**Background**

Builders of small assembly and machining stations need a ready-to-fit ball screw linear module: a motorised axis that carries a fixture plate along a flat base. They want one unit that a servo motor bolts onto, with its mechanism protected from dry chips and dust. The maker builds machine axes with CNC mills and lathes. It can't grind hardened parts, and its assemblers don't align drive lines by hand.

**Goals**

- Working travel of at least 225 mm, at 0.3 m/s.
- Thrust of 5,500 N from no more than 6 Nm at the shaft.
- Fixture loads, one at a time: 12,000 N down, 6,000 N up, 4,000 N sideways at the plate, 300 Nm tipping along the travel.
- 5,000 km of travel at a mean thrust of 1,000 N.
- If 40 kg runs past the limit switches at full speed with the drive off, no metal may meet. Motor rotor and coupling: 1 × 10⁻⁴ kg m².
- Greasing with the fixture in place.
- End bearings return to line after a repair without adjustment.

**Constraints**

- 1,500 a year; works cost below €450.
- At most 600 long with its shaft, 125 wide and 55 mm high; at most 6.5 kg.
- Horizontal use, 10 to 40 °C, no liquids. No opening from above wider than 1.5 mm.
- Fixture plate: two rows 66 mm apart, M5 screws at ±27.5 and ±57.5 mm from its centre, 5 mm pins at ±42.5 mm.
- Motor adapter: 40 mm pilot, four M6 at 41 × 29 mm. Coupling: 11 mm bore, 32 mm long.
- Clamps hold both long sides down on ledges 7 mm above the base, reaching 3 mm in.
- Limit switches are magnetic and fit a side T-groove with a 2.8 mm mouth.

The designer's answer:

### Thrust from 6 Nm

At 90% efficiency, a 5 mm lead needs 5,500 × 0.005 / (2π × 0.9) = 4.9 Nm for the full thrust. Idle torque adds an estimated 0.5 Nm. Speed then asks for 0.3 / 0.005 = 60 turns a second, or 3,600 rpm.

I choose a bought 16 × 5 ball screw with a backlash-free cylindrical nut, rated 12.3 kN. At 1,000 N its life is 12.3³ = 1,861 million turns, or 9,300 km.

### What the fixture does to the guides

A centred downward load gives 12,000 / 4 = 3,000 N for each of four runner blocks. Tipping is harder on the fastenings: with pairs of blocks 85 mm apart, 300 / 0.085 = 3,530 N lifts one pair, 1,765 N a block. The side load acts about 32 mm above the ball tracks; on rails 68 mm apart it adds 4,000 × 32 / 68 = 1,880 N up or down at each rail.

| Choice | Option | At the brief's limits | Result |
|---|---|---|---|
| Screw | 10 mm lead | 9.7 Nm | too much torque |
| | 5 mm lead | 4.9 Nm plus idle torque | chosen |
| Carriage | One body under the whole plate | 147 mm of section, 23 mm more than two bodies of 62 mm | more metal and a longer bore |
| | Two bodies at 85 mm centres | the plate joins them | chosen |
| Chip guard | Bellows folding to a sixth | for 225 mm plus overtravel, 2 × 49 mm added to 503 mm | just over 600 mm |
| | Strips circulating under the rails | no folded length | chosen |
| Frame | Milled from solid | 425 × 110 × 49.5 mm is a 6.2 kg billet | mostly swarf, against the cost aim |
| | Extruded section | machining limited to seats, ends and holes | chosen |

### Fitting everything into 50 mm

The plate's two rows fix the layout. Four ribs, 10 mm wide and 39 mm long, rise through two 12 mm slots at 66 mm centres. Their tops stand at 50 mm, 0.5 mm above the frame. The rails lie almost directly below, at 68 mm centres, so weight goes straight down. The screw lies between them, 25 mm above the base.

Frame length follows from the travel: 250 working + 2 × 10 overtravel + 85 between carriages + 2 × 35 from a carriage's centre to its buffer's tip = 425 mm.

Each rail sits on a milled seat against an outer edge, so one rail has an edge behind it for either side load. A strip tunnel under each seat leaves 5.25 mm of aluminium bridging 16.2 mm. Under 3,000 N, over a block's 39.4 mm steel length less one 6 mm hole, bending is (3,000 × 16.2 / 8) / (33.4 × 5.25² / 6) = 40 MPa.

That thickness is short for M4 threads in aluminium. Steel inserts, M6 × 0.75 and 5 mm long, spread the pull: 1,765 / (π × 6 × 5 / 2) = 37 MPa at one insert, before preload.

### Chips out, carriage through

Each polyurethane strip, 15 × 1 mm, leaves one carriage, closes its slot, turns round a guide in the end block, returns through the tunnel, turns round a second guide and reaches the other carriage. Its edges run 1.5 mm deep in grooves of frame and cover, so a slack strip still can't drop. Each guide draws back 4 mm; two guides take up 16 mm of strip. Aluminium fillers close the slots between the carriages. Ribs and fillers leave 1 mm on each side.

### Holding the screw at the far end

A two-row thrust bearing, 10 × 34 × 20 mm and rated 13.4 kN, sits at the blind end behind a threaded lid, where it can be reached with the motor in place. Two 6201 bearings at the drive end carry side load from the coupling, and their outer rings slide. The price is that changes of length reach the motor end: over 30 K the aluminium outgrows the steel screw by 440 mm × (23 − 11.5) × 10⁻⁶ × 30 = 0.15 mm, which the coupling must accept.

When thrust pulls the bearing block off the frame, four M5 screws share it: 5,500 / 4 / 14.2 mm² = 97 MPa. Two 4 mm dowels place each end block. The blocks stand 0.2 mm clear of the base, so only the frame bears on it.

### Making 1,500 a year

Extrusion pays for frame, cover and carriages, and both carriages share one section. The guides are intricate and number 6,000 a year, enough for a mould.

| Piece | Material | Process and what it asks |
|---|---|---|
| Frame | aluminium 6063-T6 | extruded, milled, anodised; tunnels slit open below, stock on rail seats |
| Cover | aluminium 6063-T6 | extruded, sawn, milled, tapped, anodised; screw ports open below |
| Drive and bearing blocks | aluminium 6061-T6 | milled from bar, anodised; round pocket corners, coaxial bores in one set-up |
| Carriages | aluminium 6061-T6 | extruded, sawn, milled; grease ways drilled in a jig |
| Nut ring, bearing lid | steel 11SMnPb30 | turned, threaded, blackened; pin-spanner holes |
| Fillers | aluminium 5052-H32 | laser cut, countersunk |
| Strip clamps | steel DC01 | stamped, blackened |
| Strip guides | acetal | injection moulded; draft, one pull |
| Buffers | polyurethane | cut from tube |
| Sealing strips | polyurethane belting with steel cords | die cut flat |

Rails, runner blocks, screw, bearings, lock nut, inserts, dowels, grease nipples, O-rings, the switch magnet, plugs and fasteners are bought. This leaves grinding to their makers.

### Building it without a dial gauge

1. Lock the inserts and press the dowels into the frame. Screw each rail down against its edge.
2. Bolt the runner blocks to the carriages: the front one against a shoulder, the back one, with 0.2 mm of side room, on a gauge of the rail spacing.
3. Lock the nut, still on its screw, in the driven carriage. Pass the screw through the idle one, join both with the fillers and slide them onto the rails.
4. Fit the drive block with its guides and draw tapes, then the cover. Press on the floating bearings, supporting the screw at its bare far end, and add the circlip.
5. Fit the bearing block with its guides and tapes, then the thrust bearing, lock nut and lid.
6. Draw in the strips, clamp them and take up the slack. Fit caps and plugs.

### Stopping a runaway

At 0.3 m/s, 40 kg holds 1.8 J, the motor and coupling 7.1 J and the screw about 1.5 J: 10.4 J in all. A polyurethane ring on each carriage has 4 mm to absorb it before metal meets. I estimate 12 J and 6 kN at that point.

### Check against the brief

| Target | Verdict |
|---|---|
| Travel 225 mm | met: 250 mm, plus 10 mm at each end |
| 0.3 m/s | to be tested; estimated limit 0.38 m/s |
| 5,500 N from 6 Nm | met by calculation: 5.4 Nm with estimated idle torque |
| 12,000 N down | met by calculation for a still, centred load: 3,000 N a block, 40 MPa in the floor against 170 MPa yield; fatigue at the insert holes has to be worked out |
| 6,000 N up, 300 Nm tipping | to be tested; frame bending depends on clamp spacing, which the buyer must give, and the insert load with preload is still to be calculated |
| 4,000 N sideways | to be tested; toward the back, the carriages rely on screw friction, so the clamping force of the 16 M4 screws must be calculated first |
| 5,000 km | to be tested for strip wear; screw 9,300 km by calculation; guide life not shown without the buyer's mean fixture load |
| Run past the switches | to be tested: 10.4 J against an estimated 12 J |
| Greasing with fixture on | met, through the side holes at mid-travel |
| Bearings return to line | to be tested; dowels place both blocks |
| 600 × 125 × 55 mm | met: 528 × 112 × 50 mm, over shaft and side plugs |
| 6.5 kg | met: 5.54 kg |
| Openings 1.5 mm | met: 1 mm |
| Plate, motor, coupling, clamps, switches | met: sizes as given |
| 10 to 40 °C | to be tested; the shaft draws back 0.15 mm from the motor over 30 K |
| 1,500 a year | not costed; processes chosen for it |
| €450 | not costed; served by extrusions, the shared carriage section and bought rails |

These weak spots remain:

- The strips stop chips, not liquid.
- The screw runs back under load, so an upright axis would need a motor brake.
- A motor left on at 6 Nm pushes about 6.2 kN after idle torque, enough to close a buffer. This stays open: I must ask the buyer whether the drive can limit torque past the switches.
- The cover spans 425 mm with its beads 1 mm above the carriage deck; a firm push at mid-length can make them touch. Before release the cover needs a stiffer section, such as wider beads of the same depth.

design.py (build123d, millimetres) builds the pieces and their assembly, and ends with product, the parts list, where each made piece names the folder of its shop programs. Part 1 of 2:

FILE: design.py
"""Ball screw linear module, 110 wide, 250 stroke, two carriages. The drive end is at -x."""
import math

from build123d import *


# Frame
LENGTH, WIDTH, HEIGHT, EDGE_R = 425, 110, 49.5, 0.8
AXIS_Z = 25
SLOT_Y, SLOT = 33, 12
WALL, FLOOR, SEAT_Z, LEDGE_Z, BEAD_Y, BEAD_Z, LIP = 2.5, 7.5, 8, 11.5, 44.5, 40.5, 5  # inside of the section
CLAMP_GROOVE_Z, CLAMP_GROOVE, CLAMP_GROOVE_DEEP = 7, 5, 3
SWITCH_Z, SWITCH_MOUTH, SWITCH_ROOM, SWITCH_LIP, SWITCH_DEEP = 45, 2.8, 4.8, 1.5, 2.8
STRIP_ROOM, TUNNEL_SLIT = (16.2, 1.5), 10  # a strip runs in grooves beside its slot and returns in a tunnel under the rail
TOP_SCREW, LOW_SCREW, DOWEL_AT, COVER_SCREW = (48.5, 44), (47.5, 7), (15, 4.5), (13.25, 45.3)  # y, z
END_THREAD = {5: 16, 4: 12}  # threads in the ends of frame and cover
DOWEL_D, DOWEL_L, DOWEL_DEEP, DOWEL_FIT = 4, 16, 10, 0.02  # half way into the frame, reamed so much under size there and over size in the end block
PLUG_Z, PLUG_D, PLUG_HEAD, PLUG_BARB, PLUG_TIP = 35, 10, 13, 0.3, 0.8
COVER_T, COVER_EDGE, COVER_BEAD = 2, 3.6, (8, 7)

# Profile rails, size 15, with low square runner blocks
RAIL_Y, RAIL_W, RAIL_H, RAIL_WAIST, RAIL_PITCH, RAIL_HOLES, RAIL_SINK, RAIL_CAP_T = 34, 15, 15, 11, 60, 7, 5.3, 1.1
INSERT_D, INSERT_PITCH, INSERT_L, INSERT_SUNK = 6, 0.75, 5, 0.15  # steel threads for the rail screws
RUNNER_H, RUNNER_GAP, RUNNER_W, RUNNER_L, RUNNER_STEEL, RUNNER_HOLES, RUNNER_DEEP = 24, 4.3, 34, 61.4, 39.4, 26, 5
RUNNER_PORT_X, O_RING, O_RING_SEAT = 23, (2.5, 1.5), (5.8, 1.15)  # top grease port in an end cap

# Carriages
POSE, CENTRES, STROKE, OVERTRAVEL = 70, 85, 250, 10
CARRIAGE_L, RIB_L, RIB_W, RIB_Z, RIB_CHAMFER, LUG_Z, LUG_X, LUG_DEEP = 62, 39, 10, 50, 0.4, 46, 25, 7
LOAD_PITCH, LOAD_DEEP, PIN_D, PIN_DEEP = 30, 10, 5, 8
WING_Y, WING_Z, DECK_Y, DECK_Z, CROWN_W, CROWN_Z, SCREW_WAY = 51, 39.8, 42, 41.5, 14, 45.5, 18
UNDER_Z, KEEL_R = SEAT_Z + RUNNER_H, RAIL_Y - RUNNER_W / 2
INNER_HEAD_Z, OUTER_HEAD_Z, RUNNER_FLOAT = 37.5, 35.8, 0.2  # seats of the runner screws; side room of the back blocks
GREASE_X = 6
GREASE_Z, NIPPLE_D, NIPPLE_L = 35.5, 3, 4
GALLERY_D, GALLERY_STEP, GALLERY_RISE = 2.8, 29, 3  # it steps down to a duct's size, and rises by degrees to clear the screw
DUCT_Z, DUCT_D, PORT_SCREW_DEEP = 35, 2, 5  # from the gallery to each runner block's port
MAGNET_AT, MAGNET_D, MAGNET_L = (2, 36), 4, 10
FILLER_L, FILLER_T, FILLER_SINK, CLAMP_L, CLAMP_T, SHEET_R = 45.8, 3, 6.8, 10.5, 1, 0.5
BUFFER_D, BUFFER_BORE, BUFFER_SEAT, BUFFER_GRIP, BUFFER_ROOM = 30, 20, 3, 0.5, (6, 36)  # a ring in each carriage's outer end
BUFFER_X = CARRIAGE_L / 2 - BUFFER_ROOM[0] - BUFFER_SEAT
BUFFER_L = (LENGTH - CENTRES - STROKE) / 2 - OVERTRAVEL - BUFFER_X

# Ball screw 16 x 5 with a cylindrical nut
SCREW_D, LEAD, NUT_D, NUT_L, NUT_X, KEYWAY, NUT_FEED = 16, 5, 28, 35, -14, 2.5, 1.2
RING_D, RING_PITCH, RING_L, RING_NOSE, RING_PINS, RING_CHAMFER = 30, 1, 9.5, 2, 23.5, 1
FIXED, FLOATING = (10, 34, 20), (12, 32, 10)  # bearings: bore, outside, width; the floating ones are 6201
FIXED_X, FLOATING_X = 4.5, 11  # from the frame's ends to the screw's shoulders
LOCK_NUT, LOCK_PITCH, CIRCLIP_D = (18, 7.6), 0.75, 11.5
JOURNAL_D, JOURNAL_L, FLOATING_GRIP = 11, 32, 0.01  # the floating bearings' seat is ground k5

# End blocks; x counts outward from the frame's end
BLOCK_W, BLOCK_T, BOSS_T, MOTOR_FACE, BOSS_Y, RAMP, RAMP_R = 109, 32, 37, 34, 25, 40, 5
BLOCK_LIFT = 0.2  # the blocks stand clear of the base, so that only the frame bears on it
CORNER_X, CORNER_R, COVER_SCREW_X, DOWEL_SINK = 26.5, 6, 29.5, 6
PILOT_D, PILOT_DEEP, MOTOR_HOLES, MOTOR_DEEP, LEAD_IN = 40, 2.5, (41, 29), 12, 0.4
SHOULDER, FLOAT_ROOM, DOWEL_X = (26, 1), 2, 10
LID_D, LID_SUNK, LID_PINS, LID_CHAMFER = 36, 0.5, 29, 1.2
LID_PITCH, LID_NOSE, LID_ROOM, LID_FLOOR = 1.5, 3, 23, 3
PIN_HOLE, PIN_ANGLE = (3, 4), 25  # for a pin spanner: diameter, depth
CAP_Y, CAP_D, CAP_L, CAP_X, CAP_CHAMFER = 41, 11, 2.5, 26, 0.4
CAP_BARB, BARB_L, CAP_GROOVE = 0.3, 1, 11.8
POCKET, POCKET_DEEP, POCKET_R, LOBE_D = (20, 46.5), 17.5, 3.2, 7  # a strip guide slides in it

# Sealing strips and their guides
STRIP_W, STRIP_T, RETURN_Z = 15, 1, 2.5
LOOP_Z, LOOP_H = (LUG_Z + RETURN_Z) / 2, LUG_Z - RETURN_Z
GUIDE_R, GUIDE_WALL, GUIDE_TRACK, GUIDE_PLAY, GUIDE_SCREW_Y, GUIDE_BOSS, DRAFT = 12, 2, 16, 0.2, 43, 6.4, 0.5
TAKE_UP, GUIDE_X = 4, 1.5  # the screw under a cap draws its guide so far from the frame's end; as set
GUIDE_L = POCKET_DEEP - TAKE_UP

PITCH = {3: 0.5, 4: 0.7, 5: 0.8, 6: 1}  # ISO coarse threads
RUN_OUT, TAP_LEAD = 2, 3  # pitches of core hole under a blind thread, and of a tap's lead
CLEAR = {3: 3.4, 4: 4.5, 5: 5.5}
HEAD_SINK = 7.5  # for M4
ABOVE, BELOW = (Align.CENTER, Align.CENTER, Align.MIN), (Align.CENTER, Align.CENTER, Align.MAX)


def pair(y, z):
    return [(-y, z), (y, z)]


def grid(xs, ys):
    return [(x, y) for x in xs for y in ys]


SIDES = (-1, 1)
RIBS = (-SLOT_Y, SLOT_Y)
CORNER_SCREWS = pair(*TOP_SCREW) + pair(*LOW_SCREW)
RAIL_X = [RAIL_PITCH * (k - RAIL_HOLES // 2) for k in range(RAIL_HOLES)]
RAIL_SCREWS = grid(RAIL_X, (-RAIL_Y, RAIL_Y))
INNER_SCREWS, OUTER_SCREWS = (grid([s * RUNNER_HOLES / 2 for s in SIDES], [s * (RAIL_Y + t * RUNNER_HOLES / 2) for s in SIDES]) for t in SIDES)
LOAD_HOLES, PIN_HOLES, LUG_HOLES = grid((-LOAD_PITCH / 2, LOAD_PITCH / 2), RIBS), grid([0], RIBS), grid((-LUG_X, LUG_X), RIBS)
MOTOR_SCREWS = grid([s * MOTOR_HOLES[0] / 2 for s in SIDES], [AXIS_Z + s * MOTOR_HOLES[1] / 2 for s in SIDES])
PLUG_X = [s * (CENTRES / 2 + GREASE_X) for s in SIDES]
THREAD_L = FLOATING_X + LENGTH + FIXED_X
FILLER_X = [s * (CENTRES / 2 - LUG_X) for s in SIDES]
LID_L = BOSS_T - LID_SUNK - FIXED_X - FIXED[2]
LID_THREAD = LID_SUNK + LID_L - LID_NOSE - 1 + TAP_LEAD * LID_PITCH
RING_THREAD = CARRIAGE_L / 2 - NUT_X - NUT_L - RING_NOSE - 1 + TAP_LEAD * RING_PITCH
LID_CORE, RING_CORE = LID_THREAD + RUN_OUT * LID_PITCH, RING_THREAD + RUN_OUT * RING_PITCH
LID = (LID_D, LID_L, LID_NOSE, FIXED[1] - 0.5, LID_ROOM, LID_L - LID_FLOOR, LID_PINS)
NUT_RING = (RING_D, RING_L, RING_NOSE, NUT_D - 0.5, SCREW_WAY, RING_L, RING_PINS)


def sink(d, depth):
    """A flat-bottomed hole under each current location."""
    Cylinder(d / 2, depth, align=BELOW, mode=Mode.SUBTRACT)


def tapped(d, depth):
    """A blind thread under each current location."""
    sink(d, depth)
    sink(d - PITCH[d], depth + RUN_OUT * PITCH[d])


def lead_in(d, size=LEAD_IN):
    """A chamfer on the mouth of the hole under each current location."""
    Cone(d / 2, d / 2 + size, size, align=BELOW, mode=Mode.SUBTRACT)


def turned(*profile):
    """A round piece from its half section of (radius, z)."""
    with BuildPart() as piece:
        with BuildSketch(Plane.XZ):
            Polygon(*profile, align=None)
        revolve(axis=Axis.Z)
    return piece.part


def frame_section(stock=0):
    side, inner, lip = WIDTH / 2, WIDTH / 2 - WALL, SLOT_Y + SLOT / 2
    datum, pad = RAIL_Y + RAIL_W / 2 - stock, RAIL_Y - RAIL_W / 2 - 1
    with BuildSketch() as section:
        Polygon((0, 0), (side, 0), (side, HEIGHT), (lip, HEIGHT), (lip, HEIGHT - LIP), (BEAD_Y, HEIGHT - LIP), (BEAD_Y, BEAD_Z),
                (inner, BEAD_Z), (inner, LEDGE_Z + 1.2), (inner - 1.2, LEDGE_Z), (datum, LEDGE_Z), (datum, SEAT_Z + stock),
                (pad, SEAT_Z + stock), (pad - 0.5 - stock, FLOOR), (0, FLOOR), align=None)
        fillet(section.vertices().group_by(Axis.X)[-1], EDGE_R)
        with Locations((side, CLAMP_GROOVE_Z)):  # ledge for the clamps that hold the module down
            Polygon((0, 0), (0, CLAMP_GROOVE), (-CLAMP_GROOVE_DEEP, CLAMP_GROOVE - CLAMP_GROOVE_DEEP), (-CLAMP_GROOVE_DEEP, 0), align=None, mode=Mode.SUBTRACT)
        with Locations((side, SWITCH_Z)):  # T-slot for the switch duct
            Rectangle(2 * SWITCH_DEEP, SWITCH_MOUTH, mode=Mode.SUBTRACT)
            with Locations((-(SWITCH_LIP + SWITCH_DEEP) / 2, 0)):
                Rectangle(SWITCH_DEEP - SWITCH_LIP, SWITCH_ROOM, mode=Mode.SUBTRACT)
        with Locations((SLOT_Y, LUG_Z + STRIP_T / 2), (SLOT_Y, RETURN_Z - STRIP_T / 2)):
            Rectangle(*STRIP_ROOM, mode=Mode.SUBTRACT)
        with Locations((SLOT_Y, RETURN_Z)):
            Rectangle(TUNNEL_SLIT, RETURN_Z, align=BELOW[1:], mode=Mode.SUBTRACT)
        with Locations(DOWEL_AT):
            Circle(DOWEL_D)
        mirror(about=Plane.YZ)
        with Locations((0, AXIS_Z)):  # room for the carriages' keels
            Circle(KEEL_R + 1, mode=Mode.SUBTRACT)
    return section.sketch


def make_frame():
    with BuildPart() as frame:
        extrude(Plane.YZ * frame_section(), LENGTH / 2, dir=(1, 0, 0), both=True)
        with Locations(Plane.XY.offset(SEAT_Z)), Locations(*RAIL_SCREWS):
            sink(INSERT_D, SEAT_Z - RETURN_Z)
        for end in (Plane.YZ.offset(LENGTH / 2), Plane.YZ.rotated((0, 0, 180)).offset(LENGTH / 2)):
            with Locations(end):
                with Locations(*CORNER_SCREWS):
                    tapped(5, END_THREAD[5])
                with Locations(*pair(*DOWEL_AT)):
                    sink(DOWEL_D - DOWEL_FIT, DOWEL_DEEP)
        for wall in (Plane.XZ.offset(WIDTH / 2), Plane.XZ.offset(WALL - WIDTH / 2)):  # ways in for the grease gun
            with Locations(wall), Locations(*grid(PLUG_X, [PLUG_Z])):
                sink(PLUG_D, WALL)
    return frame.part


def cover_section():
    half = SLOT_Y - SLOT / 2
    with BuildSketch() as section:
        with Locations((0, HEIGHT)):
            RectangleRounded(2 * half, LIP, 0.4, align=BELOW[1:])
        with Locations((0, HEIGHT - COVER_T)):
            Rectangle(2 * (half - COVER_EDGE), LIP, align=BELOW[1:], mode=Mode.SUBTRACT)
        with Locations(*pair(SLOT_Y, LUG_Z + STRIP_T / 2)):
            Rectangle(*STRIP_ROOM, mode=Mode.SUBTRACT)
        with Locations(*pair(COVER_SCREW[0], HEIGHT)):
            RectangleRounded(*COVER_BEAD, 1.5, align=BELOW[1:])
        with Locations(*pair(*COVER_SCREW)):  # screw ports, open below
            Circle((4 - PITCH[4]) / 2, mode=Mode.SUBTRACT)
            Rectangle(2.3, COVER_BEAD[1], align=BELOW[1:], mode=Mode.SUBTRACT)
    return section.sketch


def make_cover():
    with BuildPart() as cover:
        extrude(Plane.YZ * cover_section(), LENGTH / 2, dir=(1, 0, 0), both=True)
        for end in (Plane.YZ.offset(LENGTH / 2), Plane.YZ.rotated((0, 0, 180)).offset(LENGTH / 2)):
            with Locations(end), Locations(*pair(*COVER_SCREW)):
                sink(4, END_THREAD[4])
    return cover.part


def block_plan():
    """An end block from above, with its raised boss."""
    foot = BOSS_Y + (BOSS_T - BLOCK_T) / math.tan(math.radians(RAMP))
    with BuildSketch() as plan:
        Polygon((0, 0), (BOSS_T, 0), (BOSS_T, BOSS_Y), (BLOCK_T, foot), (BLOCK_T, BLOCK_W / 2), (0, BLOCK_W / 2), align=None)
        fillet(plan.vertices().filter_by_position(Axis.Y, BOSS_Y, foot), RAMP_R)
        mirror(about=Plane.XZ)
    return plan.sketch


def end_block(face):
    """What both end blocks share; the boss ends at face."""
    with BuildPart() as block:
        extrude(block_plan(), HEIGHT, dir=(0, 0, 1))
        with BuildSketch(Plane.YZ), Locations((0, BLOCK_LIFT)):
            RectangleRounded(BLOCK_W, HEIGHT - BLOCK_LIFT, EDGE_R, align=ABOVE[1:])
        extrude(amount=face, mode=Mode.INTERSECT)
        with BuildSketch(Plane.YZ.offset(CORNER_X)):  # open corners for the screw heads
            for y, z in CORNER_SCREWS:
                with Locations((y + math.copysign(CORNER_R, y), z + math.copysign(CORNER_R, z - AXIS_Z))):
                    RectangleRounded(4 * CORNER_R, 4 * CORNER_R, CORNER_R)
        extrude(amount=BLOCK_T, mode=Mode.SUBTRACT)
        with BuildSketch(Plane.YZ):  # pockets for the strip guides
            with Locations(*pair(SLOT_Y, LOOP_Z)):
                RectangleRounded(*POCKET, POCKET_R)
            with Locations(*pair(GUIDE_SCREW_Y, LOOP_Z)):
                Circle(LOBE_D / 2)
        extrude(amount=POCKET_DEEP, mode=Mode.SUBTRACT)
        with Locations(Plane.YZ.offset(BLOCK_T)):
            with Locations(*CORNER_SCREWS):
                Hole(CLEAR[5] / 2)
            with Locations(*pair(GUIDE_SCREW_Y, LOOP_Z)):
                Hole(CLEAR[3] / 2)
            with Locations(*pair(CAP_Y, AXIS_Z)):
                sink(CAP_D, BLOCK_T - CAP_X)
                lead_in(CAP_D, CAP_CHAMFER)
                with Locations((0, 0, BARB_L - CAP_L)):
                    sink(CAP_GROOVE, BARB_L)
        with Locations(Plane.YZ.offset(face)):
            with Locations(*pair(*COVER_SCREW)):
                CounterBoreHole(CLEAR[4] / 2, HEAD_SINK / 2, face - COVER_SCREW_X)
            with Locations(*pair(*DOWEL_AT)):
                CounterBoreHole((DOWEL_D + DOWEL_FIT) / 2, DOWEL_SINK / 2, face - DOWEL_X)
            with Locations((0, AXIS_Z)):
                Hole(BUFFER_BORE / 2)
    return block.part


def make_drive_block():
    with BuildPart() as block:
        add(end_block(MOTOR_FACE))
        with Locations(Plane.YZ.offset(MOTOR_FACE)):
            with Locations((0, AXIS_Z)):
                sink(PILOT_D, PILOT_DEEP)  # H7, centres the motor flange
                sink(FLOATING[1], MOTOR_FACE - FLOATING_X + FLOAT_ROOM)  # H7, the bearings slide in it
                lead_in(PILOT_D, LEAD_IN / 2)
                with Locations((0, 0, -PILOT_DEEP)):
                    lead_in(FLOATING[1])
            with Locations(*MOTOR_SCREWS):
                tapped(6, MOTOR_DEEP)
    return block.part


def make_bearing_block():
    with BuildPart() as block:
        add(end_block(BOSS_T))
        with Locations(Plane.YZ.offset(BOSS_T)), Locations((0, AXIS_Z)):
            sink(FIXED[1], BOSS_T - FIXED_X)  # H7
            sink(SHOULDER[0], BOSS_T - FIXED_X + SHOULDER[1])  # clear of the inner ring
            sink(LID_D - LID_PITCH, LID_CORE)
            sink(LID_D, LID_THREAD)  # M36 x 1.5
            lead_in(LID_D, LID_CHAMFER)
    return block.part


def threaded_ring(d, length, nose, nose_d, bore, depth, pins):
    """A fine-threaded plug whose plain nose, at z = 0, clamps; four holes take a pin spanner."""
    with BuildPart() as ring:
        add(turned((0, 0), (nose_d / 2, 0), (nose_d / 2, nose), (d / 2, nose + (d - nose_d) / 2),
                   (d / 2, length - RING_CHAMFER), (d / 2 - RING_CHAMFER, length), (0, length)))
        Cylinder(bore / 2, depth, align=ABOVE, mode=Mode.SUBTRACT)
        with Locations((0, 0, length)), PolarLocations(pins / 2, 4, PIN_ANGLE):
            sink(*PIN_HOLE)
    return ring.part


def make_bearing_lid():
    return threaded_ring(*LID)


def make_nut_ring():
    return threaded_ring(*NUT_RING)


def carriage_section(stock=0):
    near, far = SLOT_Y - RIB_W / 2, SLOT_Y + RIB_W / 2
    with BuildSketch() as section:
        Polygon((0, AXIS_Z), (KEEL_R + stock, AXIS_Z), (KEEL_R + stock, UNDER_Z - stock), (WING_Y, UNDER_Z - stock), (WING_Y, WING_Z), (DECK_Y, WING_Z),
                (DECK_Y, DECK_Z), (far, DECK_Z), (far, RIB_Z + stock), (near, RIB_Z + stock), (near, DECK_Z),
                (CROWN_W / 2, DECK_Z), (CROWN_W / 2, CROWN_Z), (0, CROWN_Z), align=None)
        fillet(section.vertices().filter_by_position(Axis.Y, WING_Z, CROWN_Z).filter_by(lambda v: v.X > 0), EDGE_R)
        mirror(about=Plane.YZ)
        with Locations((0, AXIS_Z)):
            Circle(KEEL_R)
            Circle(SCREW_WAY / 2, mode=Mode.SUBTRACT)
    return section.sketch


def gallery_mouth(out, side):
    """Where a grease nipple sits; z points out of the gallery."""
    return Pos(out * GREASE_X, side * WING_Y, GREASE_Z) * Rot(-side * (90 + GALLERY_RISE), 0, 0)


def carriage(out):
    """What both carriages share; grease drillings and buffer lie toward the outer end, at -x or +x."""
    with BuildPart() as body:
        extrude(Plane.YZ * carriage_section(), CARRIAGE_L / 2, dir=(1, 0, 0), both=True)
        with Locations(*[(s * (RIB_L + CARRIAGE_L) / 2, 0, LUG_Z) for s in SIDES]):  # lugs for strip and filler
            Box(CARRIAGE_L, WIDTH, RIB_Z, align=ABOVE, mode=Mode.SUBTRACT)
        chamfer(body.edges().group_by(Axis.Z)[-1], RIB_CHAMFER)
        with Locations((0, RAIL_Y - RUNNER_FLOAT, UNDER_Z)):  # only the front block lies against a shoulder
            Box(CARRIAGE_L, RUNNER_W, RUNNER_H, align=BELOW, mode=Mode.SUBTRACT)
        with Locations(Plane.XY.offset(RIB_Z)):
            with Locations(*LOAD_HOLES):
                tapped(5, LOAD_DEEP)
            with Locations(*PIN_HOLES):
                sink(PIN_D, PIN_DEEP)  # H7
                sink(PIN_D - 0.2, PIN_DEEP + 1)
            with Locations(*grid([out * GREASE_X], RIBS)):  # from the rib's port down to the gallery
                sink(3, PORT_SCREW_DEEP)
                sink(3 - PITCH[3], RIB_Z - DUCT_Z)
        with Locations(Plane.XY.offset(LUG_Z)), Locations(*LUG_HOLES):
            tapped(3, LUG_DEEP)
        with Locations(Plane.XY.offset(DECK_Z)):
            with Locations(*INNER_SCREWS):
                sink(HEAD_SINK, DECK_Z - INNER_HEAD_Z)
            with Locations(*INNER_SCREWS, *OUTER_SCREWS):
                sink(CLEAR[4], DECK_Z - UNDER_Z)
        with BuildSketch(Plane.XY.offset(OUTER_HEAD_Z)):  # seats for the outer heads, open to the edge
            with Locations(*[(x, y + math.copysign(HEAD_SINK / 2, y)) for x, y in OUTER_SCREWS]):
                SlotCenterToCenter(HEAD_SINK, HEAD_SINK, rotation=90)
        extrude(amount=WING_Z - OUTER_HEAD_Z, mode=Mode.SUBTRACT)
        with Locations(*[gallery_mouth(out, s) * Pos(0, 0, 1) for s in SIDES]):  # gallery from nipple to nipple
            sink(NIPPLE_D, NIPPLE_L + 2)
            sink(GALLERY_D, GALLERY_STEP + 1)
            sink(DUCT_D, WING_Y + 2)
        with Locations(Plane.YZ.rotated((0, 0, 90 - 90 * out)).offset(CARRIAGE_L / 2)):
            with Locations(*pair(RAIL_Y, DUCT_Z)):  # ducts, plugged at this end
                tapped(3, PORT_SCREW_DEEP)
                sink(DUCT_D, CARRIAGE_L / 2 - GREASE_X)
            with Locations((0, AXIS_Z)):  # the buffer stands in a gap in which it can bulge
                Box(BUFFER_ROOM[1], RIB_Z, BUFFER_ROOM[0], align=BELOW, mode=Mode.SUBTRACT)
                with Locations((0, 0, -BUFFER_ROOM[0])):
                    sink(BUFFER_D - BUFFER_GRIP, BUFFER_SEAT)
                    lead_in(BUFFER_D - BUFFER_GRIP)
        with Locations(*[(out * RUNNER_PORT_X, s * RAIL_Y, DUCT_Z) for s in SIDES]):  # down to the runner blocks
            sink(DUCT_D, DUCT_Z - UNDER_Z)
    return body.part


def make_idle_carriage():
    return carriage(1)


def make_driven_carriage():
    with BuildPart() as body:
        add(carriage(-1))
        with Locations(Plane.YZ.offset(CARRIAGE_L / 2)), Locations((0, AXIS_Z)):
            sink(NUT_D, CARRIAGE_L / 2 - NUT_X)  # H7
            sink(RING_D - RING_PITCH, RING_CORE)
            sink(RING_D, RING_THREAD)  # M30 x 1
            lead_in(RING_D)
        with Locations((NUT_X + NUT_L / 2, 0, CROWN_Z)):  # a set screw keys the nut
            sink(4, CROWN_Z - AXIS_Z)
        with Locations(Plane.XZ.offset(WING_Y)), Locations(MAGNET_AT):
            sink(MAGNET_D + 0.1, MAGNET_L)
    return body.part


def make_filler():
    with BuildPart() as filler:
        with BuildSketch():
            RectangleRounded(FILLER_L, RIB_W, SHEET_R)
        extrude(amount=FILLER_T)
        with Locations(*[(x, 0, FILLER_T) for x in FILLER_X]):
            CounterSinkHole(CLEAR[3] / 2, FILLER_SINK / 2, counter_sink_angle=90)
    return filler.part


def make_strip_clamp():
    with BuildPart() as clamp:
        with BuildSketch():
            RectangleRounded(CLAMP_L, RIB_W, SHEET_R)
            Circle(CLEAR[3] / 2, mode=Mode.SUBTRACT)
        extrude(amount=CLAMP_T)
    return clamp.part


def make_sealing_strip():
    """From one carriage round both guides to the other; z = 0 is the middle of the loop."""
    long = LENGTH + 2 * (GUIDE_X + GUIDE_R)
    with BuildPart() as strip:
        with BuildSketch(Plane.XZ):
            RectangleRounded(long + 2 * STRIP_T, LOOP_H + 2 * STRIP_T, GUIDE_R + STRIP_T)
            RectangleRounded(long, LOOP_H, GUIDE_R, mode=Mode.SUBTRACT)
            with Locations((POSE, LOOP_H / 2)):
                Rectangle(CENTRES + 2 * LUG_X - CLAMP_L, LOOP_H, mode=Mode.SUBTRACT)
        extrude(amount=STRIP_W / 2, both=True)
        with Locations((POSE, 0, LOOP_H / 2 + STRIP_T)), GridLocations(CENTRES + 2 * LUG_X, 0, 2, 1):
            sink(CLEAR[3], STRIP_T)
    return strip.part


def guide_drum(inset=0):
    """What the strip slides round, or the hollow inside it; it opens toward -x."""
    with BuildPart() as drum:
        with BuildSketch(Plane.XZ):
            with Locations((-1, 0)):
                RectangleRounded(2 * (GUIDE_R + 1 - inset), LOOP_H - 2 * inset, GUIDE_R - inset)
            split(bisect_by=Plane.YZ)
        extrude(amount=POCKET[0], both=True)
    return drum.part


def guide_hollow():
    with BuildPart() as hollow:
        with BuildSketch(Plane.YZ):
            RectangleRounded(GUIDE_TRACK, LOOP_H, 1)
            with Locations((GUIDE_SCREW_Y - SLOT_Y, 0)):
                Circle(GUIDE_BOSS / 2, mode=Mode.SUBTRACT)
        extrude(amount=GUIDE_R, taper=DRAFT)
        add(guide_drum(GUIDE_WALL), mode=Mode.INTERSECT)
        fillet(hollow.edges().filter_by(lambda edge: edge.center().X > 1), GUIDE_WALL / 4)
    return hollow.part


def make_strip_guide():  # a drum between two cheeks, which slide in the block's pocket
    with BuildPart() as guide:
        with BuildSketch(Plane.YZ):
            RectangleRounded(POCKET[0] - GUIDE_PLAY, POCKET[1] - GUIDE_PLAY, POCKET_R)
            with Locations((GUIDE_SCREW_Y - SLOT_Y, 0)):
                Circle(GUIDE_BOSS / 2)
        extrude(amount=GUIDE_L, taper=DRAFT)
        with BuildPart(mode=Mode.SUBTRACT) as track:  # for the strip
            with BuildSketch(Plane.YZ):
                Rectangle(GUIDE_TRACK, 2 * LOOP_H)
            extrude(amount=GUIDE_L, taper=-DRAFT)
            add(guide_drum(), mode=Mode.SUBTRACT)
            beside = track.edges().filter_by_position(Axis.X, 1, GUIDE_L - 1).filter_by_position(Axis.Z, -LOOP_H / 2, LOOP_H / 2)
            fillet(beside.filter_by(lambda edge: abs(edge.center().Y) > 1), GUIDE_WALL / 4)
        add(guide_hollow(), mode=Mode.SUBTRACT)
        with Locations(Plane.YZ), Locations((GUIDE_SCREW_Y - SLOT_Y, 0)):  # pilot for a 2.9 tapping screw
            Cone(1.1, 1.2, GUIDE_L, align=ABOVE, mode=Mode.SUBTRACT)
    return guide.part


def make_buffer():  # polyurethane of 92 Shore A
    with BuildPart() as buffer:
        Cylinder(BUFFER_D / 2, BUFFER_L, align=ABOVE)
        Hole(BUFFER_BORE / 2)
    return buffer.part


# Bought parts

def rail_bar(length, play):
    w, n, h = RAIL_W / 2 + play, RAIL_WAIST / 2 + play, RAIL_H
    with BuildPart() as bar:
        with BuildSketch(Plane.YZ):
            Polygon((0, 0), (w, 0), (w, h * 0.45), (n, h * 0.58), (n, h * 0.68), (w, h * 0.8), (w, h * 0.95 + play), (w - h * 0.05, h + play), (0, h + play), align=None)
            mirror(about=Plane.YZ)
        extrude(amount=length / 2, both=True)
    return bar.part


def make_rail():
    with BuildPart() as rail:
        add(rail_bar(LENGTH - 1, 0))
        with Locations(*[(x, 0, RAIL_H) for x in RAIL_X]):
            CounterBoreHole(CLEAR[4] / 2, HEAD_SINK / 2, RAIL_SINK)
    return rail.part


def make_rail_insert():
    return turned((2, 0), (INSERT_D / 2, 0), (INSERT_D / 2, -INSERT_L), (2, -INSERT_L))


def make_rail_cap():
    r = HEAD_SINK / 2 + 0.04
    return turned((0, 0), (r, 0), (r, 0.3 - RAIL_CAP_T), (r - 0.2, -RAIL_CAP_T), (0, -RAIL_CAP_T))


def make_dowel():  # ISO 8734, m6
    r, lead = DOWEL_D / 2, 0.63
    with BuildPart() as pin:
        add(turned((0, 0), (r - lead * math.tan(math.radians(15)), 0), (r, lead), (r, DOWEL_L), (0, DOWEL_L)))
        fillet(pin.edges().sort_by(Axis.Z)[-1], 0.08 * DOWEL_D)
    return pin.part


def make_runner_block():
    with BuildPart() as block:
        with Locations((0, 0, RUNNER_GAP)):
            Box(RUNNER_STEEL, RUNNER_W, RUNNER_H - RUNNER_GAP, align=ABOVE)
            Box(RUNNER_L, RUNNER_W - 1, RUNNER_H - RUNNER_GAP - 0.2, align=ABOVE)  # ball return caps and wipers
        chamfer(block.edges().filter_by(Axis.X).group_by(Axis.Z)[-1], 0.5)
        add(rail_bar(RUNNER_L, 0.05), mode=Mode.SUBTRACT)
        with Locations((0, 0, RUNNER_H)):
            with GridLocations(RUNNER_HOLES, RUNNER_HOLES, 2, 2):
                sink(4, RUNNER_DEEP)
            with Locations((RUNNER_PORT_X, 0)):
                sink(*O_RING_SEAT)
                sink(1, RUNNER_H)
    return block.part


def make_o_ring():
    with BuildPart() as ring:
        Torus(sum(O_RING) / 2, O_RING[1] / 2)
    return ring.part


def make_ball_screw():
    """z = 0 is the shoulder for the floating bearings."""
    # the ball track is drawn plain, at its outside diameter
    r, seat, fixed, journal = SCREW_D / 2, (FLOATING[0] + FLOATING_GRIP) / 2, FIXED[0] / 2, JOURNAL_D / 2
    groove, tip, end = -2 * FLOATING[2], FLOATING_X - MOTOR_FACE - JOURNAL_L, THREAD_L + FIXED[2] + LOCK_NUT[1] + 0.5
    return turned((0, tip + 9), (1.25, tip + 8), (1.25, tip + 0.5), (1.75, tip), (journal - 0.5, tip), (journal, tip + 0.5), (journal, groove - 2.5),
                  (seat, groove - 2), (seat, groove - 1.1), (CIRCLIP_D / 2, groove - 1.1), (CIRCLIP_D / 2, groove), (seat, groove), (seat, 0), (r - 0.3, 0), (r, 0.3),
                  (r, THREAD_L - 0.3), (r - 0.3, THREAD_L), (fixed, THREAD_L), (fixed, end - 0.5), (fixed - 0.5, end), (0, end))


def make_ball_nut():
    with BuildPart() as nut:
        Cylinder(NUT_D / 2, NUT_L, align=ABOVE)
        chamfer(nut.edges().filter_by(GeomType.CIRCLE), 0.5)
        with Locations((0, 0, -GREASE_X - NUT_X)):  # grease passes round the groove; one fine hole meters the nut's share
            Torus(NUT_D / 2, 1.5, mode=Mode.SUBTRACT)
            Cylinder(NUT_FEED / 2, NUT_D, rotation=(0, -90, 0), align=ABOVE, mode=Mode.SUBTRACT)
        with BuildSketch(Plane.YZ.offset(-NUT_D / 2)), Locations((0, NUT_L / 2)):
            SlotOverall(10, 4.05, rotation=90)
        extrude(amount=KEYWAY, mode=Mode.SUBTRACT)
        Hole(SCREW_D / 2)
    return nut.part


def ball_rows(bore, outside, width, play, mode):
    """One row of balls for each 10 of width, drawn as a ring."""
    rows = width // 10
    with Locations(*[(0, 0, width * (k + 0.5) / rows) for k in range(rows)]):
        Torus((bore + outside) / 4, 0.13 * (outside - bore) + play, mode=mode)


def inner_ring(bore, outside, width):
    with BuildPart() as ring:
        Cylinder(bore / 2 + 0.16 * (outside - bore), width, align=ABOVE)
        Hole(bore / 2)
        ball_rows(bore, outside, width, 0.02, Mode.SUBTRACT)
    return ring.part


def outer_ring(bore, outside, width):
    """With the balls and both shields."""
    lip, rim, r = bore / 2 + 0.16 * (outside - bore) + 0.1, outside / 2 - 0.1 * (outside - bore), outside / 2
    half = [(lip, 0.8), (lip + 1, 0.8), (lip + 1.3, 0.3), (rim - 1.5, 0.3), (rim - 1.2, 0.8), (rim, 0.8), (rim, 0), (r - 0.3, 0), (r, 0.3)]
    with BuildPart() as ring:
        add(turned(*half, *[(x, width - z) for x, z in half[::-1]]))
        ball_rows(bore, outside, width, 0, Mode.ADD)
    return ring.part


def make_lock_nut():  # turned from the end by a socket with four lugs; a ring in its collar locks it
    r, high = LOCK_NUT[0] / 2, LOCK_NUT[1]
    with BuildPart() as nut:
        add(turned((0, 0), (r - 1.5, 0), (r, 1), (r, high - 2.5), (r - 1.5, high - 2.5), (r - 1.5, high - 0.5), (r - 2, high), (0, high)))
        Hole(FIXED[0] / 2)
        with PolarLocations(r, 4):
            Box(2.8, 3, high, align=ABOVE, mode=Mode.SUBTRACT)
    return nut.part


def make_circlip():  # DIN 471 12 x 1
    inner, lug, gap = CIRCLIP_D / 2, 3.3, 3.3
    with BuildPart() as ring:
        with BuildSketch():
            with Locations((0, 0.35)):
                Circle(inner + 1.45)
            Rectangle(10, inner + lug, align=BELOW[1:])
            Circle(inner + lug, mode=Mode.INTERSECT)
            Circle(inner, mode=Mode.SUBTRACT)
            Rectangle(gap, 2 * inner, align=BELOW[1:], mode=Mode.SUBTRACT)
            with Locations(*pair(3.35, -6.55)):
                Circle(0.85, mode=Mode.SUBTRACT)
        extrude(amount=1)
    return ring.part


def screw(d, length, *head):
    """A socket screw whose head has this outline of (radius, z); a set screw has none."""
    top = head[-1][1] if head else 0
    with BuildPart() as piece:
        add(turned((0, -length), (0.38 * d, -length), (d / 2, 0.12 * d - length), *(head or [(d / 2, 0)]), (0, top)))
        with BuildSketch(Plane.XY.offset(top)):
            RegularPolygon((0.25 if not head else 0.4 if top >= d else 0.33) * d, 6, major_radius=False)
        extrude(amount=-0.5 * max(top, d * 0.7), mode=Mode.SUBTRACT)
    return piece.part


def cap_screw(d, length):  # ISO 4762
    r = {4: 3.5, 5: 4.25}[d]
    return screw(d, length, (d / 2, 0), (r, 0), (r, 0.9 * d), (r - 0.1 * d, d))


def make_guide_screw():  # pan head tapping screw 2.9 x 19
    return screw(2.9, 19, (1.45, 0), (2.8, 0), (2.8, 1.4), (2, 2.2))


def make_grease_nipple():  # flush drive-in funnel type, after DIN 3405
    r = NIPPLE_D / 2 + 0.012
    return turned((0.6, -NIPPLE_L), (r - 0.3, -NIPPLE_L), (r, 0.8 - NIPPLE_L), (r, 0), (r - 0.25, 0), (0.6, -1))


def barbed_skirt(r, length, barb, tip):
    """Half section of the end of a push-in cap's skirt."""
    return (r - 1, -length), (r - 0.1, -length), (r + barb, 0.7 * tip - length), (r + barb, tip - length), (r, tip - length)


def make_side_plug():  # its barb catches behind the wall, clear of the carriages
    r, head = PLUG_D / 2, PLUG_HEAD / 2
    return turned((0, 0), (r - 1, 0), *barbed_skirt(r, WALL + PLUG_TIP, PLUG_BARB, PLUG_TIP), (r, 0), (head, 0), (head, 0.6), (r, 1), (0, 1))


def make_end_cap():
    r = CAP_D / 2
    return turned((0, -1), (r - 1, -1), *barbed_skirt(r, CAP_L, CAP_BARB, BARB_L), (r, -0.4), (r - 0.4, 0), (0, 0))


def make_magnet():
    return turned((0, 0), (MAGNET_D / 2, 0), (MAGNET_D / 2, MAGNET_L), (0, MAGNET_L))


def copies(name, *numbers):
    return [f"{name}-{k}" for k in numbers]


def every(name, count, first=1):
    return copies(name, *range(first, first + count))


def put(what, way, travel):
    return {"put": what, "from": way, "travel": travel}


def thread(male, d, pitch, start, end):
    return {"male": male, "d": d, "pitch": pitch, "from": start, "to": end}

if __name__ == "__main__":
    OUT = Rot(0, 90, 0)  # turns z into x
    DRIVE_END, BLIND_END = Location((-LENGTH / 2, 0, 0), (0, 0, 180)), Location((LENGTH / 2, 0, 0))
    ENDS = (DRIVE_END, BLIND_END)
    DRIVEN, IDLE = Pos(POSE - CENTRES / 2, 0, 0), Pos(POSE + CENTRES / 2, 0, 0)
    OUTWARD = ((DRIVEN, -1), (IDLE, 1))
    FLOATING_AT = [DRIVE_END * Pos(FLOATING_X + k * FLOATING[2], 0, AXIS_Z) * OUT for k in range(3)]
    FIXED_AT = BLIND_END * Pos(FIXED_X, 0, AXIS_Z) * OUT
    FILLER_SCREWS = grid([POSE + x for x in FILLER_X], RIBS)

    rail, runner, strip, guide, buffer = make_rail(), make_runner_block(), make_sealing_strip(), make_strip_guide(), make_buffer()
    filler, clamp, plug, cap, nipple = make_filler(), make_strip_clamp(), make_side_plug(), make_end_cap(), make_grease_nipple()
    rail_insert, rail_cap, dowel = make_rail_insert(), make_rail_cap(), make_dowel()
    rail_screw, inner_screw, outer_screw, corner_screw, cover_screw = (cap_screw(*size) for size in ((4, 14), (4, 10), (4, 8), (5, 40), (4, 40)))
    clamp_screw = screw(3, 8, (1.5, 0), (2.85, 0), (2.85, 0.25), (2.6, 0.66), (2, 1.25), (1.25, 1.65))
    filler_screw = screw(3, 8, (1.5, -1.86), (3.36, 0))
    port_screw, guide_screw, o_ring = screw(3, 4), make_guide_screw(), make_o_ring()
    floating_inner, floating_outer = inner_ring(*FLOATING), outer_ring(*FLOATING)

    assembly = Compound(children=[
        Location() * make_frame(),  # Frame-1
        Location() * make_cover(),  # Cover-1
        DRIVE_END * make_drive_block(),  # Drive block-1
        BLIND_END * make_bearing_block(),  # Bearing block-1
        *[Pos(0, s * RAIL_Y, SEAT_Z) * rail for s in SIDES],  # Rail
        *[Pos(x, y, SEAT_Z + RAIL_H - RAIL_SINK) * rail_screw for x, y in RAIL_SCREWS],  # Rail screw
        *[Pos(x, y, SEAT_Z - INSERT_SUNK) * rail_insert for x, y in RAIL_SCREWS],  # Rail insert
        *[Pos(x, y, SEAT_Z + RAIL_H) * rail_cap for x, y in RAIL_SCREWS],  # Rail cap
        DRIVEN * make_driven_carriage(),  # Driven carriage-1
        IDLE * make_idle_carriage(),  # Idle carriage-1
        *[at * Pos(0, s * RAIL_Y, SEAT_Z) * Rot(0, 0, 90 - 90 * out) * runner for at, out in OUTWARD for s in SIDES],  # Runner block
        *[at * Pos(x, y, OUTER_HEAD_Z) * outer_screw for at in (DRIVEN, IDLE) for x, y in OUTER_SCREWS],  # Runner screw
        *[at * Pos(x, y, INNER_HEAD_Z) * inner_screw for at in (DRIVEN, IDLE) for x, y in INNER_SCREWS],  # Long runner screw
        *[at * gallery_mouth(out, s) * Pos(0, 0, -0.1) * nipple for at, out in OUTWARD for s in SIDES],  # Grease nipple
        *[at * Pos(out * GREASE_X, y, RIB_Z - 0.3) * port_screw for at, out in OUTWARD for y in RIBS],  # Port screw
        *[at * Pos(out * (CARRIAGE_L / 2 - 0.3), y, z) * Rot(0, 90 * out, 0) * port_screw for at, out in OUTWARD for y, z in pair(RAIL_Y, DUCT_Z)],  # Duct screw
        *[at * Pos(out * RUNNER_PORT_X, s * RAIL_Y, UNDER_Z - O_RING_SEAT[1] / 2) * o_ring for at, out in OUTWARD for s in SIDES],  # O-ring
        DRIVEN * Pos(MAGNET_AT[0], -WING_Y, MAGNET_AT[1]) * Rot(-90, 0, 0) * make_magnet(),  # Switch magnet-1
        Pos(-LENGTH / 2 - FLOATING_X, 0, AXIS_Z) * OUT * make_ball_screw(),  # Ball screw-1
        DRIVEN * Pos(NUT_X, 0, AXIS_Z) * OUT * make_ball_nut(),  # Ball nut-1
        DRIVEN * Pos(NUT_X + NUT_L, 0, AXIS_Z) * OUT * make_nut_ring(),  # Nut ring-1
        DRIVEN * Pos(NUT_X + NUT_L / 2, 0, AXIS_Z + NUT_D / 2 - KEYWAY + 8) * screw(4, 8),  # Key screw-1
        FIXED_AT * inner_ring(*FIXED),  # Fixed bearing inner ring-1
        FIXED_AT * outer_ring(*FIXED),  # Fixed bearing outer ring-1
        FIXED_AT * Pos(0, 0, FIXED[2]) * make_lock_nut(),  # Lock nut-1
        FIXED_AT * Pos(0, 0, FIXED[2]) * make_bearing_lid(),  # Bearing lid-1
        *[at * floating_inner for at in FLOATING_AT[:2]],  # Floating bearing inner ring
        *[at * floating_outer for at in FLOATING_AT[:2]],  # Floating bearing outer ring
        FLOATING_AT[2] * make_circlip(),  # Circlip-1
        *[Pos(POSE, y, LUG_Z) * filler for y in RIBS],  # Filler
        *[Pos(x, y, LUG_Z + FILLER_T - 0.04) * filler_screw for x, y in FILLER_SCREWS],  # Filler screw
        *[Pos(0, y, LOOP_Z) * strip for y in RIBS],  # Sealing strip
        *[at * Pos(out * LUG_X, y, LUG_Z + STRIP_T) * clamp for at, out in OUTWARD for y in RIBS],  # Strip clamp
        *[at * Pos(out * LUG_X, y, LUG_Z + STRIP_T + CLAMP_T) * clamp_screw for at, out in OUTWARD for y in RIBS],  # Clamp screw
        *[end * Pos(GUIDE_X, s * SLOT_Y, LOOP_Z) * Rot(90 - 90 * s, 0, 0) * guide for end in ENDS for s in SIDES],  # Strip guide
        *[end * Pos(CAP_X, y, z) * OUT * guide_screw for end in ENDS for y, z in pair(GUIDE_SCREW_Y, LOOP_Z)],  # Guide screw
        *[end * Pos(BLOCK_T, y, z) * OUT * cap for end in ENDS for y, z in pair(CAP_Y, AXIS_Z)],  # End cap
        *[at * Pos(out * BUFFER_X, 0, AXIS_Z) * Rot(0, 90 * out, 0) * buffer for at, out in OUTWARD],  # Buffer
        *[end * Pos(CORNER_X, y, z) * OUT * corner_screw for end in ENDS for y, z in CORNER_SCREWS],  # Corner screw
        *[end * Pos(-DOWEL_L / 2, y, z) * OUT * dowel for end in ENDS for y, z in pair(*DOWEL_AT)],  # Dowel
        *[DRIVE_END * Pos(COVER_SCREW_X, y, z) * OUT * cover_screw for y, z in pair(*COVER_SCREW)],  # Cover screw
        *[BLIND_END * Pos(COVER_SCREW_X, y, z) * OUT * cover_screw for y, z in pair(*COVER_SCREW)],  # Black cover screw
        *[Pos(x, s * WIDTH / 2, PLUG_Z) * Rot(-90 * s, 0, 0) * plug for s in SIDES for x in PLUG_X],  # Side plug
    ])

    LEFT, RIGHT, FRONT, BACK, UP, DOWN = [-1, 0, 0], [1, 0, 0], [0, -1, 0], [0, 1, 0], [0, 0, 1], [0, 0, -1]
    TRAVEL = [s * (STROKE / 2 + OVERTRAVEL) - POSE for s in SIDES]
    TURN, RISE = 360 / LEAD, math.tan(math.radians(GALLERY_RISE))  # degrees a millimetre; the galleries' slope
    BALL_SCREW = "ball screw 16 x 5, T7, ends machined, with cylindrical nut 28 x 35 without backlash, grease hole 1.2, 12.3 kN"
    THRUST_BEARING = "two-row angular contact thrust ball bearing 10 x 34 x 20, preloaded, sealed, 13.4 kN"
    STEEL = {"material": "bearing steel", "finish": "ground steel"}
    BLACK = {"material": "LDPE", "finish": "black plastic", "grams": 0.2}

    def fit_out(name, k):
        """The steps that finish the first or second carriage. Its back runner block is tightened on a gauge of the rails' spacing."""
        return [{"put": [name]}, put(every("Duct screw", 2, 2 * k + 1) + copies("Buffer", k + 1), (LEFT, RIGHT)[k], 15), put(every("O-ring", 2, 2 * k + 1), DOWN, 30),
                put(every("Runner block", 2, 2 * k + 1), DOWN, 30), put(every("Runner screw", 4, 4 * k + 1) + every("Long runner screw", 4, 4 * k + 1), UP, 25),
                put(copies("Grease nipple", 2 * k + 1), [0, -1, -RISE], 10), put(copies("Grease nipple", 2 * k + 2), [0, 1, -RISE], 10), put(every("Port screw", 2, 2 * k + 1), UP, 10)]

    def close_end(name, k, way):
        """The steps that close the first or second end of the frame. A draw tape is laid round each guide as it goes into its pocket."""
        return [{"group": name, "steps": [{"put": [name + "-1"]}, put(every("Strip guide", 2, 2 * k + 1), [-way[0], 0, 0], 25), put(every("Guide screw", 2, 2 * k + 1), way, 30)]},
                put(["@" + name], way, 80), put(every("Corner screw", 4, 4 * k + 1), way, 55)]

    product = {
        "name": "Ball screw linear module 110",
        "yearly": 1500,
        "pieces": {
            "Frame": {"folder": "frame", "material": "aluminium 6063-T6", "finish": "#e2e5e4 anodised",
                      "threads": [thread(False, INSERT_D, INSERT_PITCH, [x, y, SEAT_Z], [x, y, SEAT_Z - INSERT_SUNK - INSERT_L]) for x, y in RAIL_SCREWS]},
            "Cover": {"folder": "cover", "material": "aluminium 6063-T6", "finish": "#e2e5e4 anodised"},
            "Drive block": {"folder": "drive_block", "material": "aluminium 6061-T6", "finish": "#1d1e23 anodised"},
            "Bearing block": {"folder": "bearing_block", "material": "aluminium 6061-T6", "finish": "#1d1e23 anodised",
                              "threads": [thread(False, LID_D, LID_PITCH, [BOSS_T, 0, AXIS_Z], [BOSS_T - LID_THREAD, 0, AXIS_Z])]},
            "Driven carriage": {"folder": "driven_carriage", "material": "aluminium 6061-T6", "finish": "aluminium",
                                "threads": [thread(False, RING_D, RING_PITCH, [CARRIAGE_L / 2, 0, AXIS_Z], [CARRIAGE_L / 2 - RING_THREAD, 0, AXIS_Z])]},
            "Idle carriage": {"folder": "idle_carriage", "material": "aluminium 6061-T6", "finish": "aluminium"},
            "Bearing lid": {"folder": "bearing_lid", "material": "free-cutting steel 11SMnPb30", "finish": "blackened steel",
                            "threads": [thread(True, LID_D, LID_PITCH, [0, 0, LID_NOSE], [0, 0, LID_L])]},
            "Nut ring": {"folder": "nut_ring", "material": "free-cutting steel 11SMnPb30", "finish": "blackened steel",
                         "threads": [thread(True, RING_D, RING_PITCH, [0, 0, RING_NOSE], [0, 0, RING_L])]},
            "Filler": {"folder": "filler", "material": "aluminium 5052-H32", "finish": "aluminium"},
            "Strip clamp": {"folder": "strip_clamp", "material": "steel DC01", "finish": "blackened steel"},
            "Strip guide": {"folder": "strip_guide", "material": "acetal (POM)", "finish": "black plastic"},
            "Buffer": {"folder": "buffer", "material": "rubber PU", "finish": "orange rubber"},
            "Sealing strip": {"folder": "sealing_strip", "material": "rubber PU", "finish": "black rubber", "flexible": True},  # cut from flat belting with steel cords, which are not drawn
            "Rail": {"bought": "profile rail 15, 424 long", **STEEL, "grams": 610},
            "Rail insert": {"bought": "solid steel thread insert M4, outside M6 x 0.75, 5 long", "material": "steel C45", "finish": "zinc steel", "grams": 0.6,
                            "threads": [thread(male, d, pitch, [0, 0, 0], [0, 0, -INSERT_L]) for male, d, pitch in ((True, INSERT_D, INSERT_PITCH), (False, 4, PITCH[4]))]},
            "Rail cap": {"bought": "hole cap for profile rail 15, 7.5 x 1.1", "material": "acetal (POM)", "finish": "black plastic", "grams": 0.07},
            "Dowel": {"bought": "hardened dowel pin 4 m6 x 16, steel, ISO 8734", "material": "hardened steel, 60 HRC", "finish": "ground steel", "grams": 1.6},
            "Runner block": {"bought": "ball runner block 15, square, 24 high, preloaded, greased from above, 11.4 kN", **STEEL, "grams": 140,
                             "threads": [thread(False, 4, 0.7, [x, y, RUNNER_H], [x, y, RUNNER_H - RUNNER_DEEP]) for x, y in grid(*[(-RUNNER_HOLES / 2, RUNNER_HOLES / 2)] * 2)]},
            "Ball screw": {"bought": BALL_SCREW, **STEEL, "grams": 660,
                           "threads": [thread(True, SCREW_D, LEAD, [0, 0, 0], [0, 0, THREAD_L]),
                                       thread(True, FIXED[0], LOCK_PITCH, [0, 0, THREAD_L + FIXED[2] - 1.5], [0, 0, THREAD_L + FIXED[2] + LOCK_NUT[1] + 0.5])]},
            "Ball nut": {"bought": BALL_SCREW, **STEEL, "grams": 100, "threads": [thread(False, SCREW_D, LEAD, [0, 0, 0], [0, 0, NUT_L])]},
            "Fixed bearing inner ring": {"bought": THRUST_BEARING, **STEEL, "grams": 25},
            "Fixed bearing outer ring": {"bought": THRUST_BEARING, **STEEL, "grams": 75},
            "Floating bearing inner ring": {"bought": "BEARING 6201"},
            "Floating bearing outer ring": {"bought": "BEARING 6201"},
            "Lock nut": {"bought": "self-locking slotted bearing nut GUK M10 x 0.75, 18 x 7.6", "material": "steel C45", "finish": "zinc steel", "grams": 7,
                         "threads": [thread(False, FIXED[0], LOCK_PITCH, [0, 0, 0], [0, 0, LOCK_NUT[1]])]},
            "Circlip": {"bought": "shaft circlip DIN 471 12 x 1, groove 11.5 x 1.1", "material": "spring steel", "finish": "blackened spring steel", "grams": 0.5, "flexible": True},
            "Grease nipple": {"bought": "flush drive-in funnel grease nipple 3", "material": "zinc steel", "finish": "zinc steel", "grams": 0.2},
            "Side plug": {"bought": "barbed push-in cover cap 10, flat head 13, for a wall of 2.5", **BLACK},  # a plug with long fingers would meet the carriages
            "End cap": {"bought": "flush snap-in cap 11", **BLACK},
            "Switch magnet": {"bought": "MAGNET 4x10"},
            "Rail screw": {"bought": "ISO4762 M4x14"},
            "Runner screw": {"bought": "ISO4762 M4x8"},
            "Long runner screw": {"bought": "ISO4762 M4x10"},
            "Corner screw": {"bought": "ISO4762 M5x40", "finish": "zinc steel"},
            "Cover screw": {"bought": "ISO4762 M4x40", "finish": "zinc steel"},
            "Black cover screw": {"bought": "ISO4762 M4x40", "finish": "blackened steel"},
            "Filler screw": {"bought": "ISO10642 M3x8", "finish": "zinc steel"},
            "Clamp screw": {"bought": "ISO7380 M3x8", "finish": "zinc steel"},
            "Port screw": {"bought": "ISO4026 M3x4", "finish": "zinc steel"},
            "Duct screw": {"bought": "ISO4026 M3x4", "finish": "zinc steel"},
            "O-ring": {"bought": "ORING 2.5x1.5", "material": "rubber NBR"},
            "Key screw": {"bought": "ISO4026 M4x8"},
            "Guide screw": {"bought": "TAPPING 2.9x19"},
        },
        "bodies": {
            "frame": ["Frame-1"],
            "screw": ["Ball screw-1", "Fixed bearing inner ring-1", "Lock nut-1", "Circlip-1", *every("Floating bearing inner ring", 2)],
            "carriages": ["Driven carriage-1", "Idle carriage-1", "Ball nut-1", "Nut ring-1", "Key screw-1", "Switch magnet-1", *every("Filler", 2), *every("Buffer", 2),
                          *every("Runner screw", 8), *every("Long runner screw", 8),
                          *[c for name in ("Runner block", "Grease nipple", "Port screw", "Duct screw", "O-ring", "Filler screw", "Strip clamp", "Clamp screw") for c in every(name, 4)]],
        },
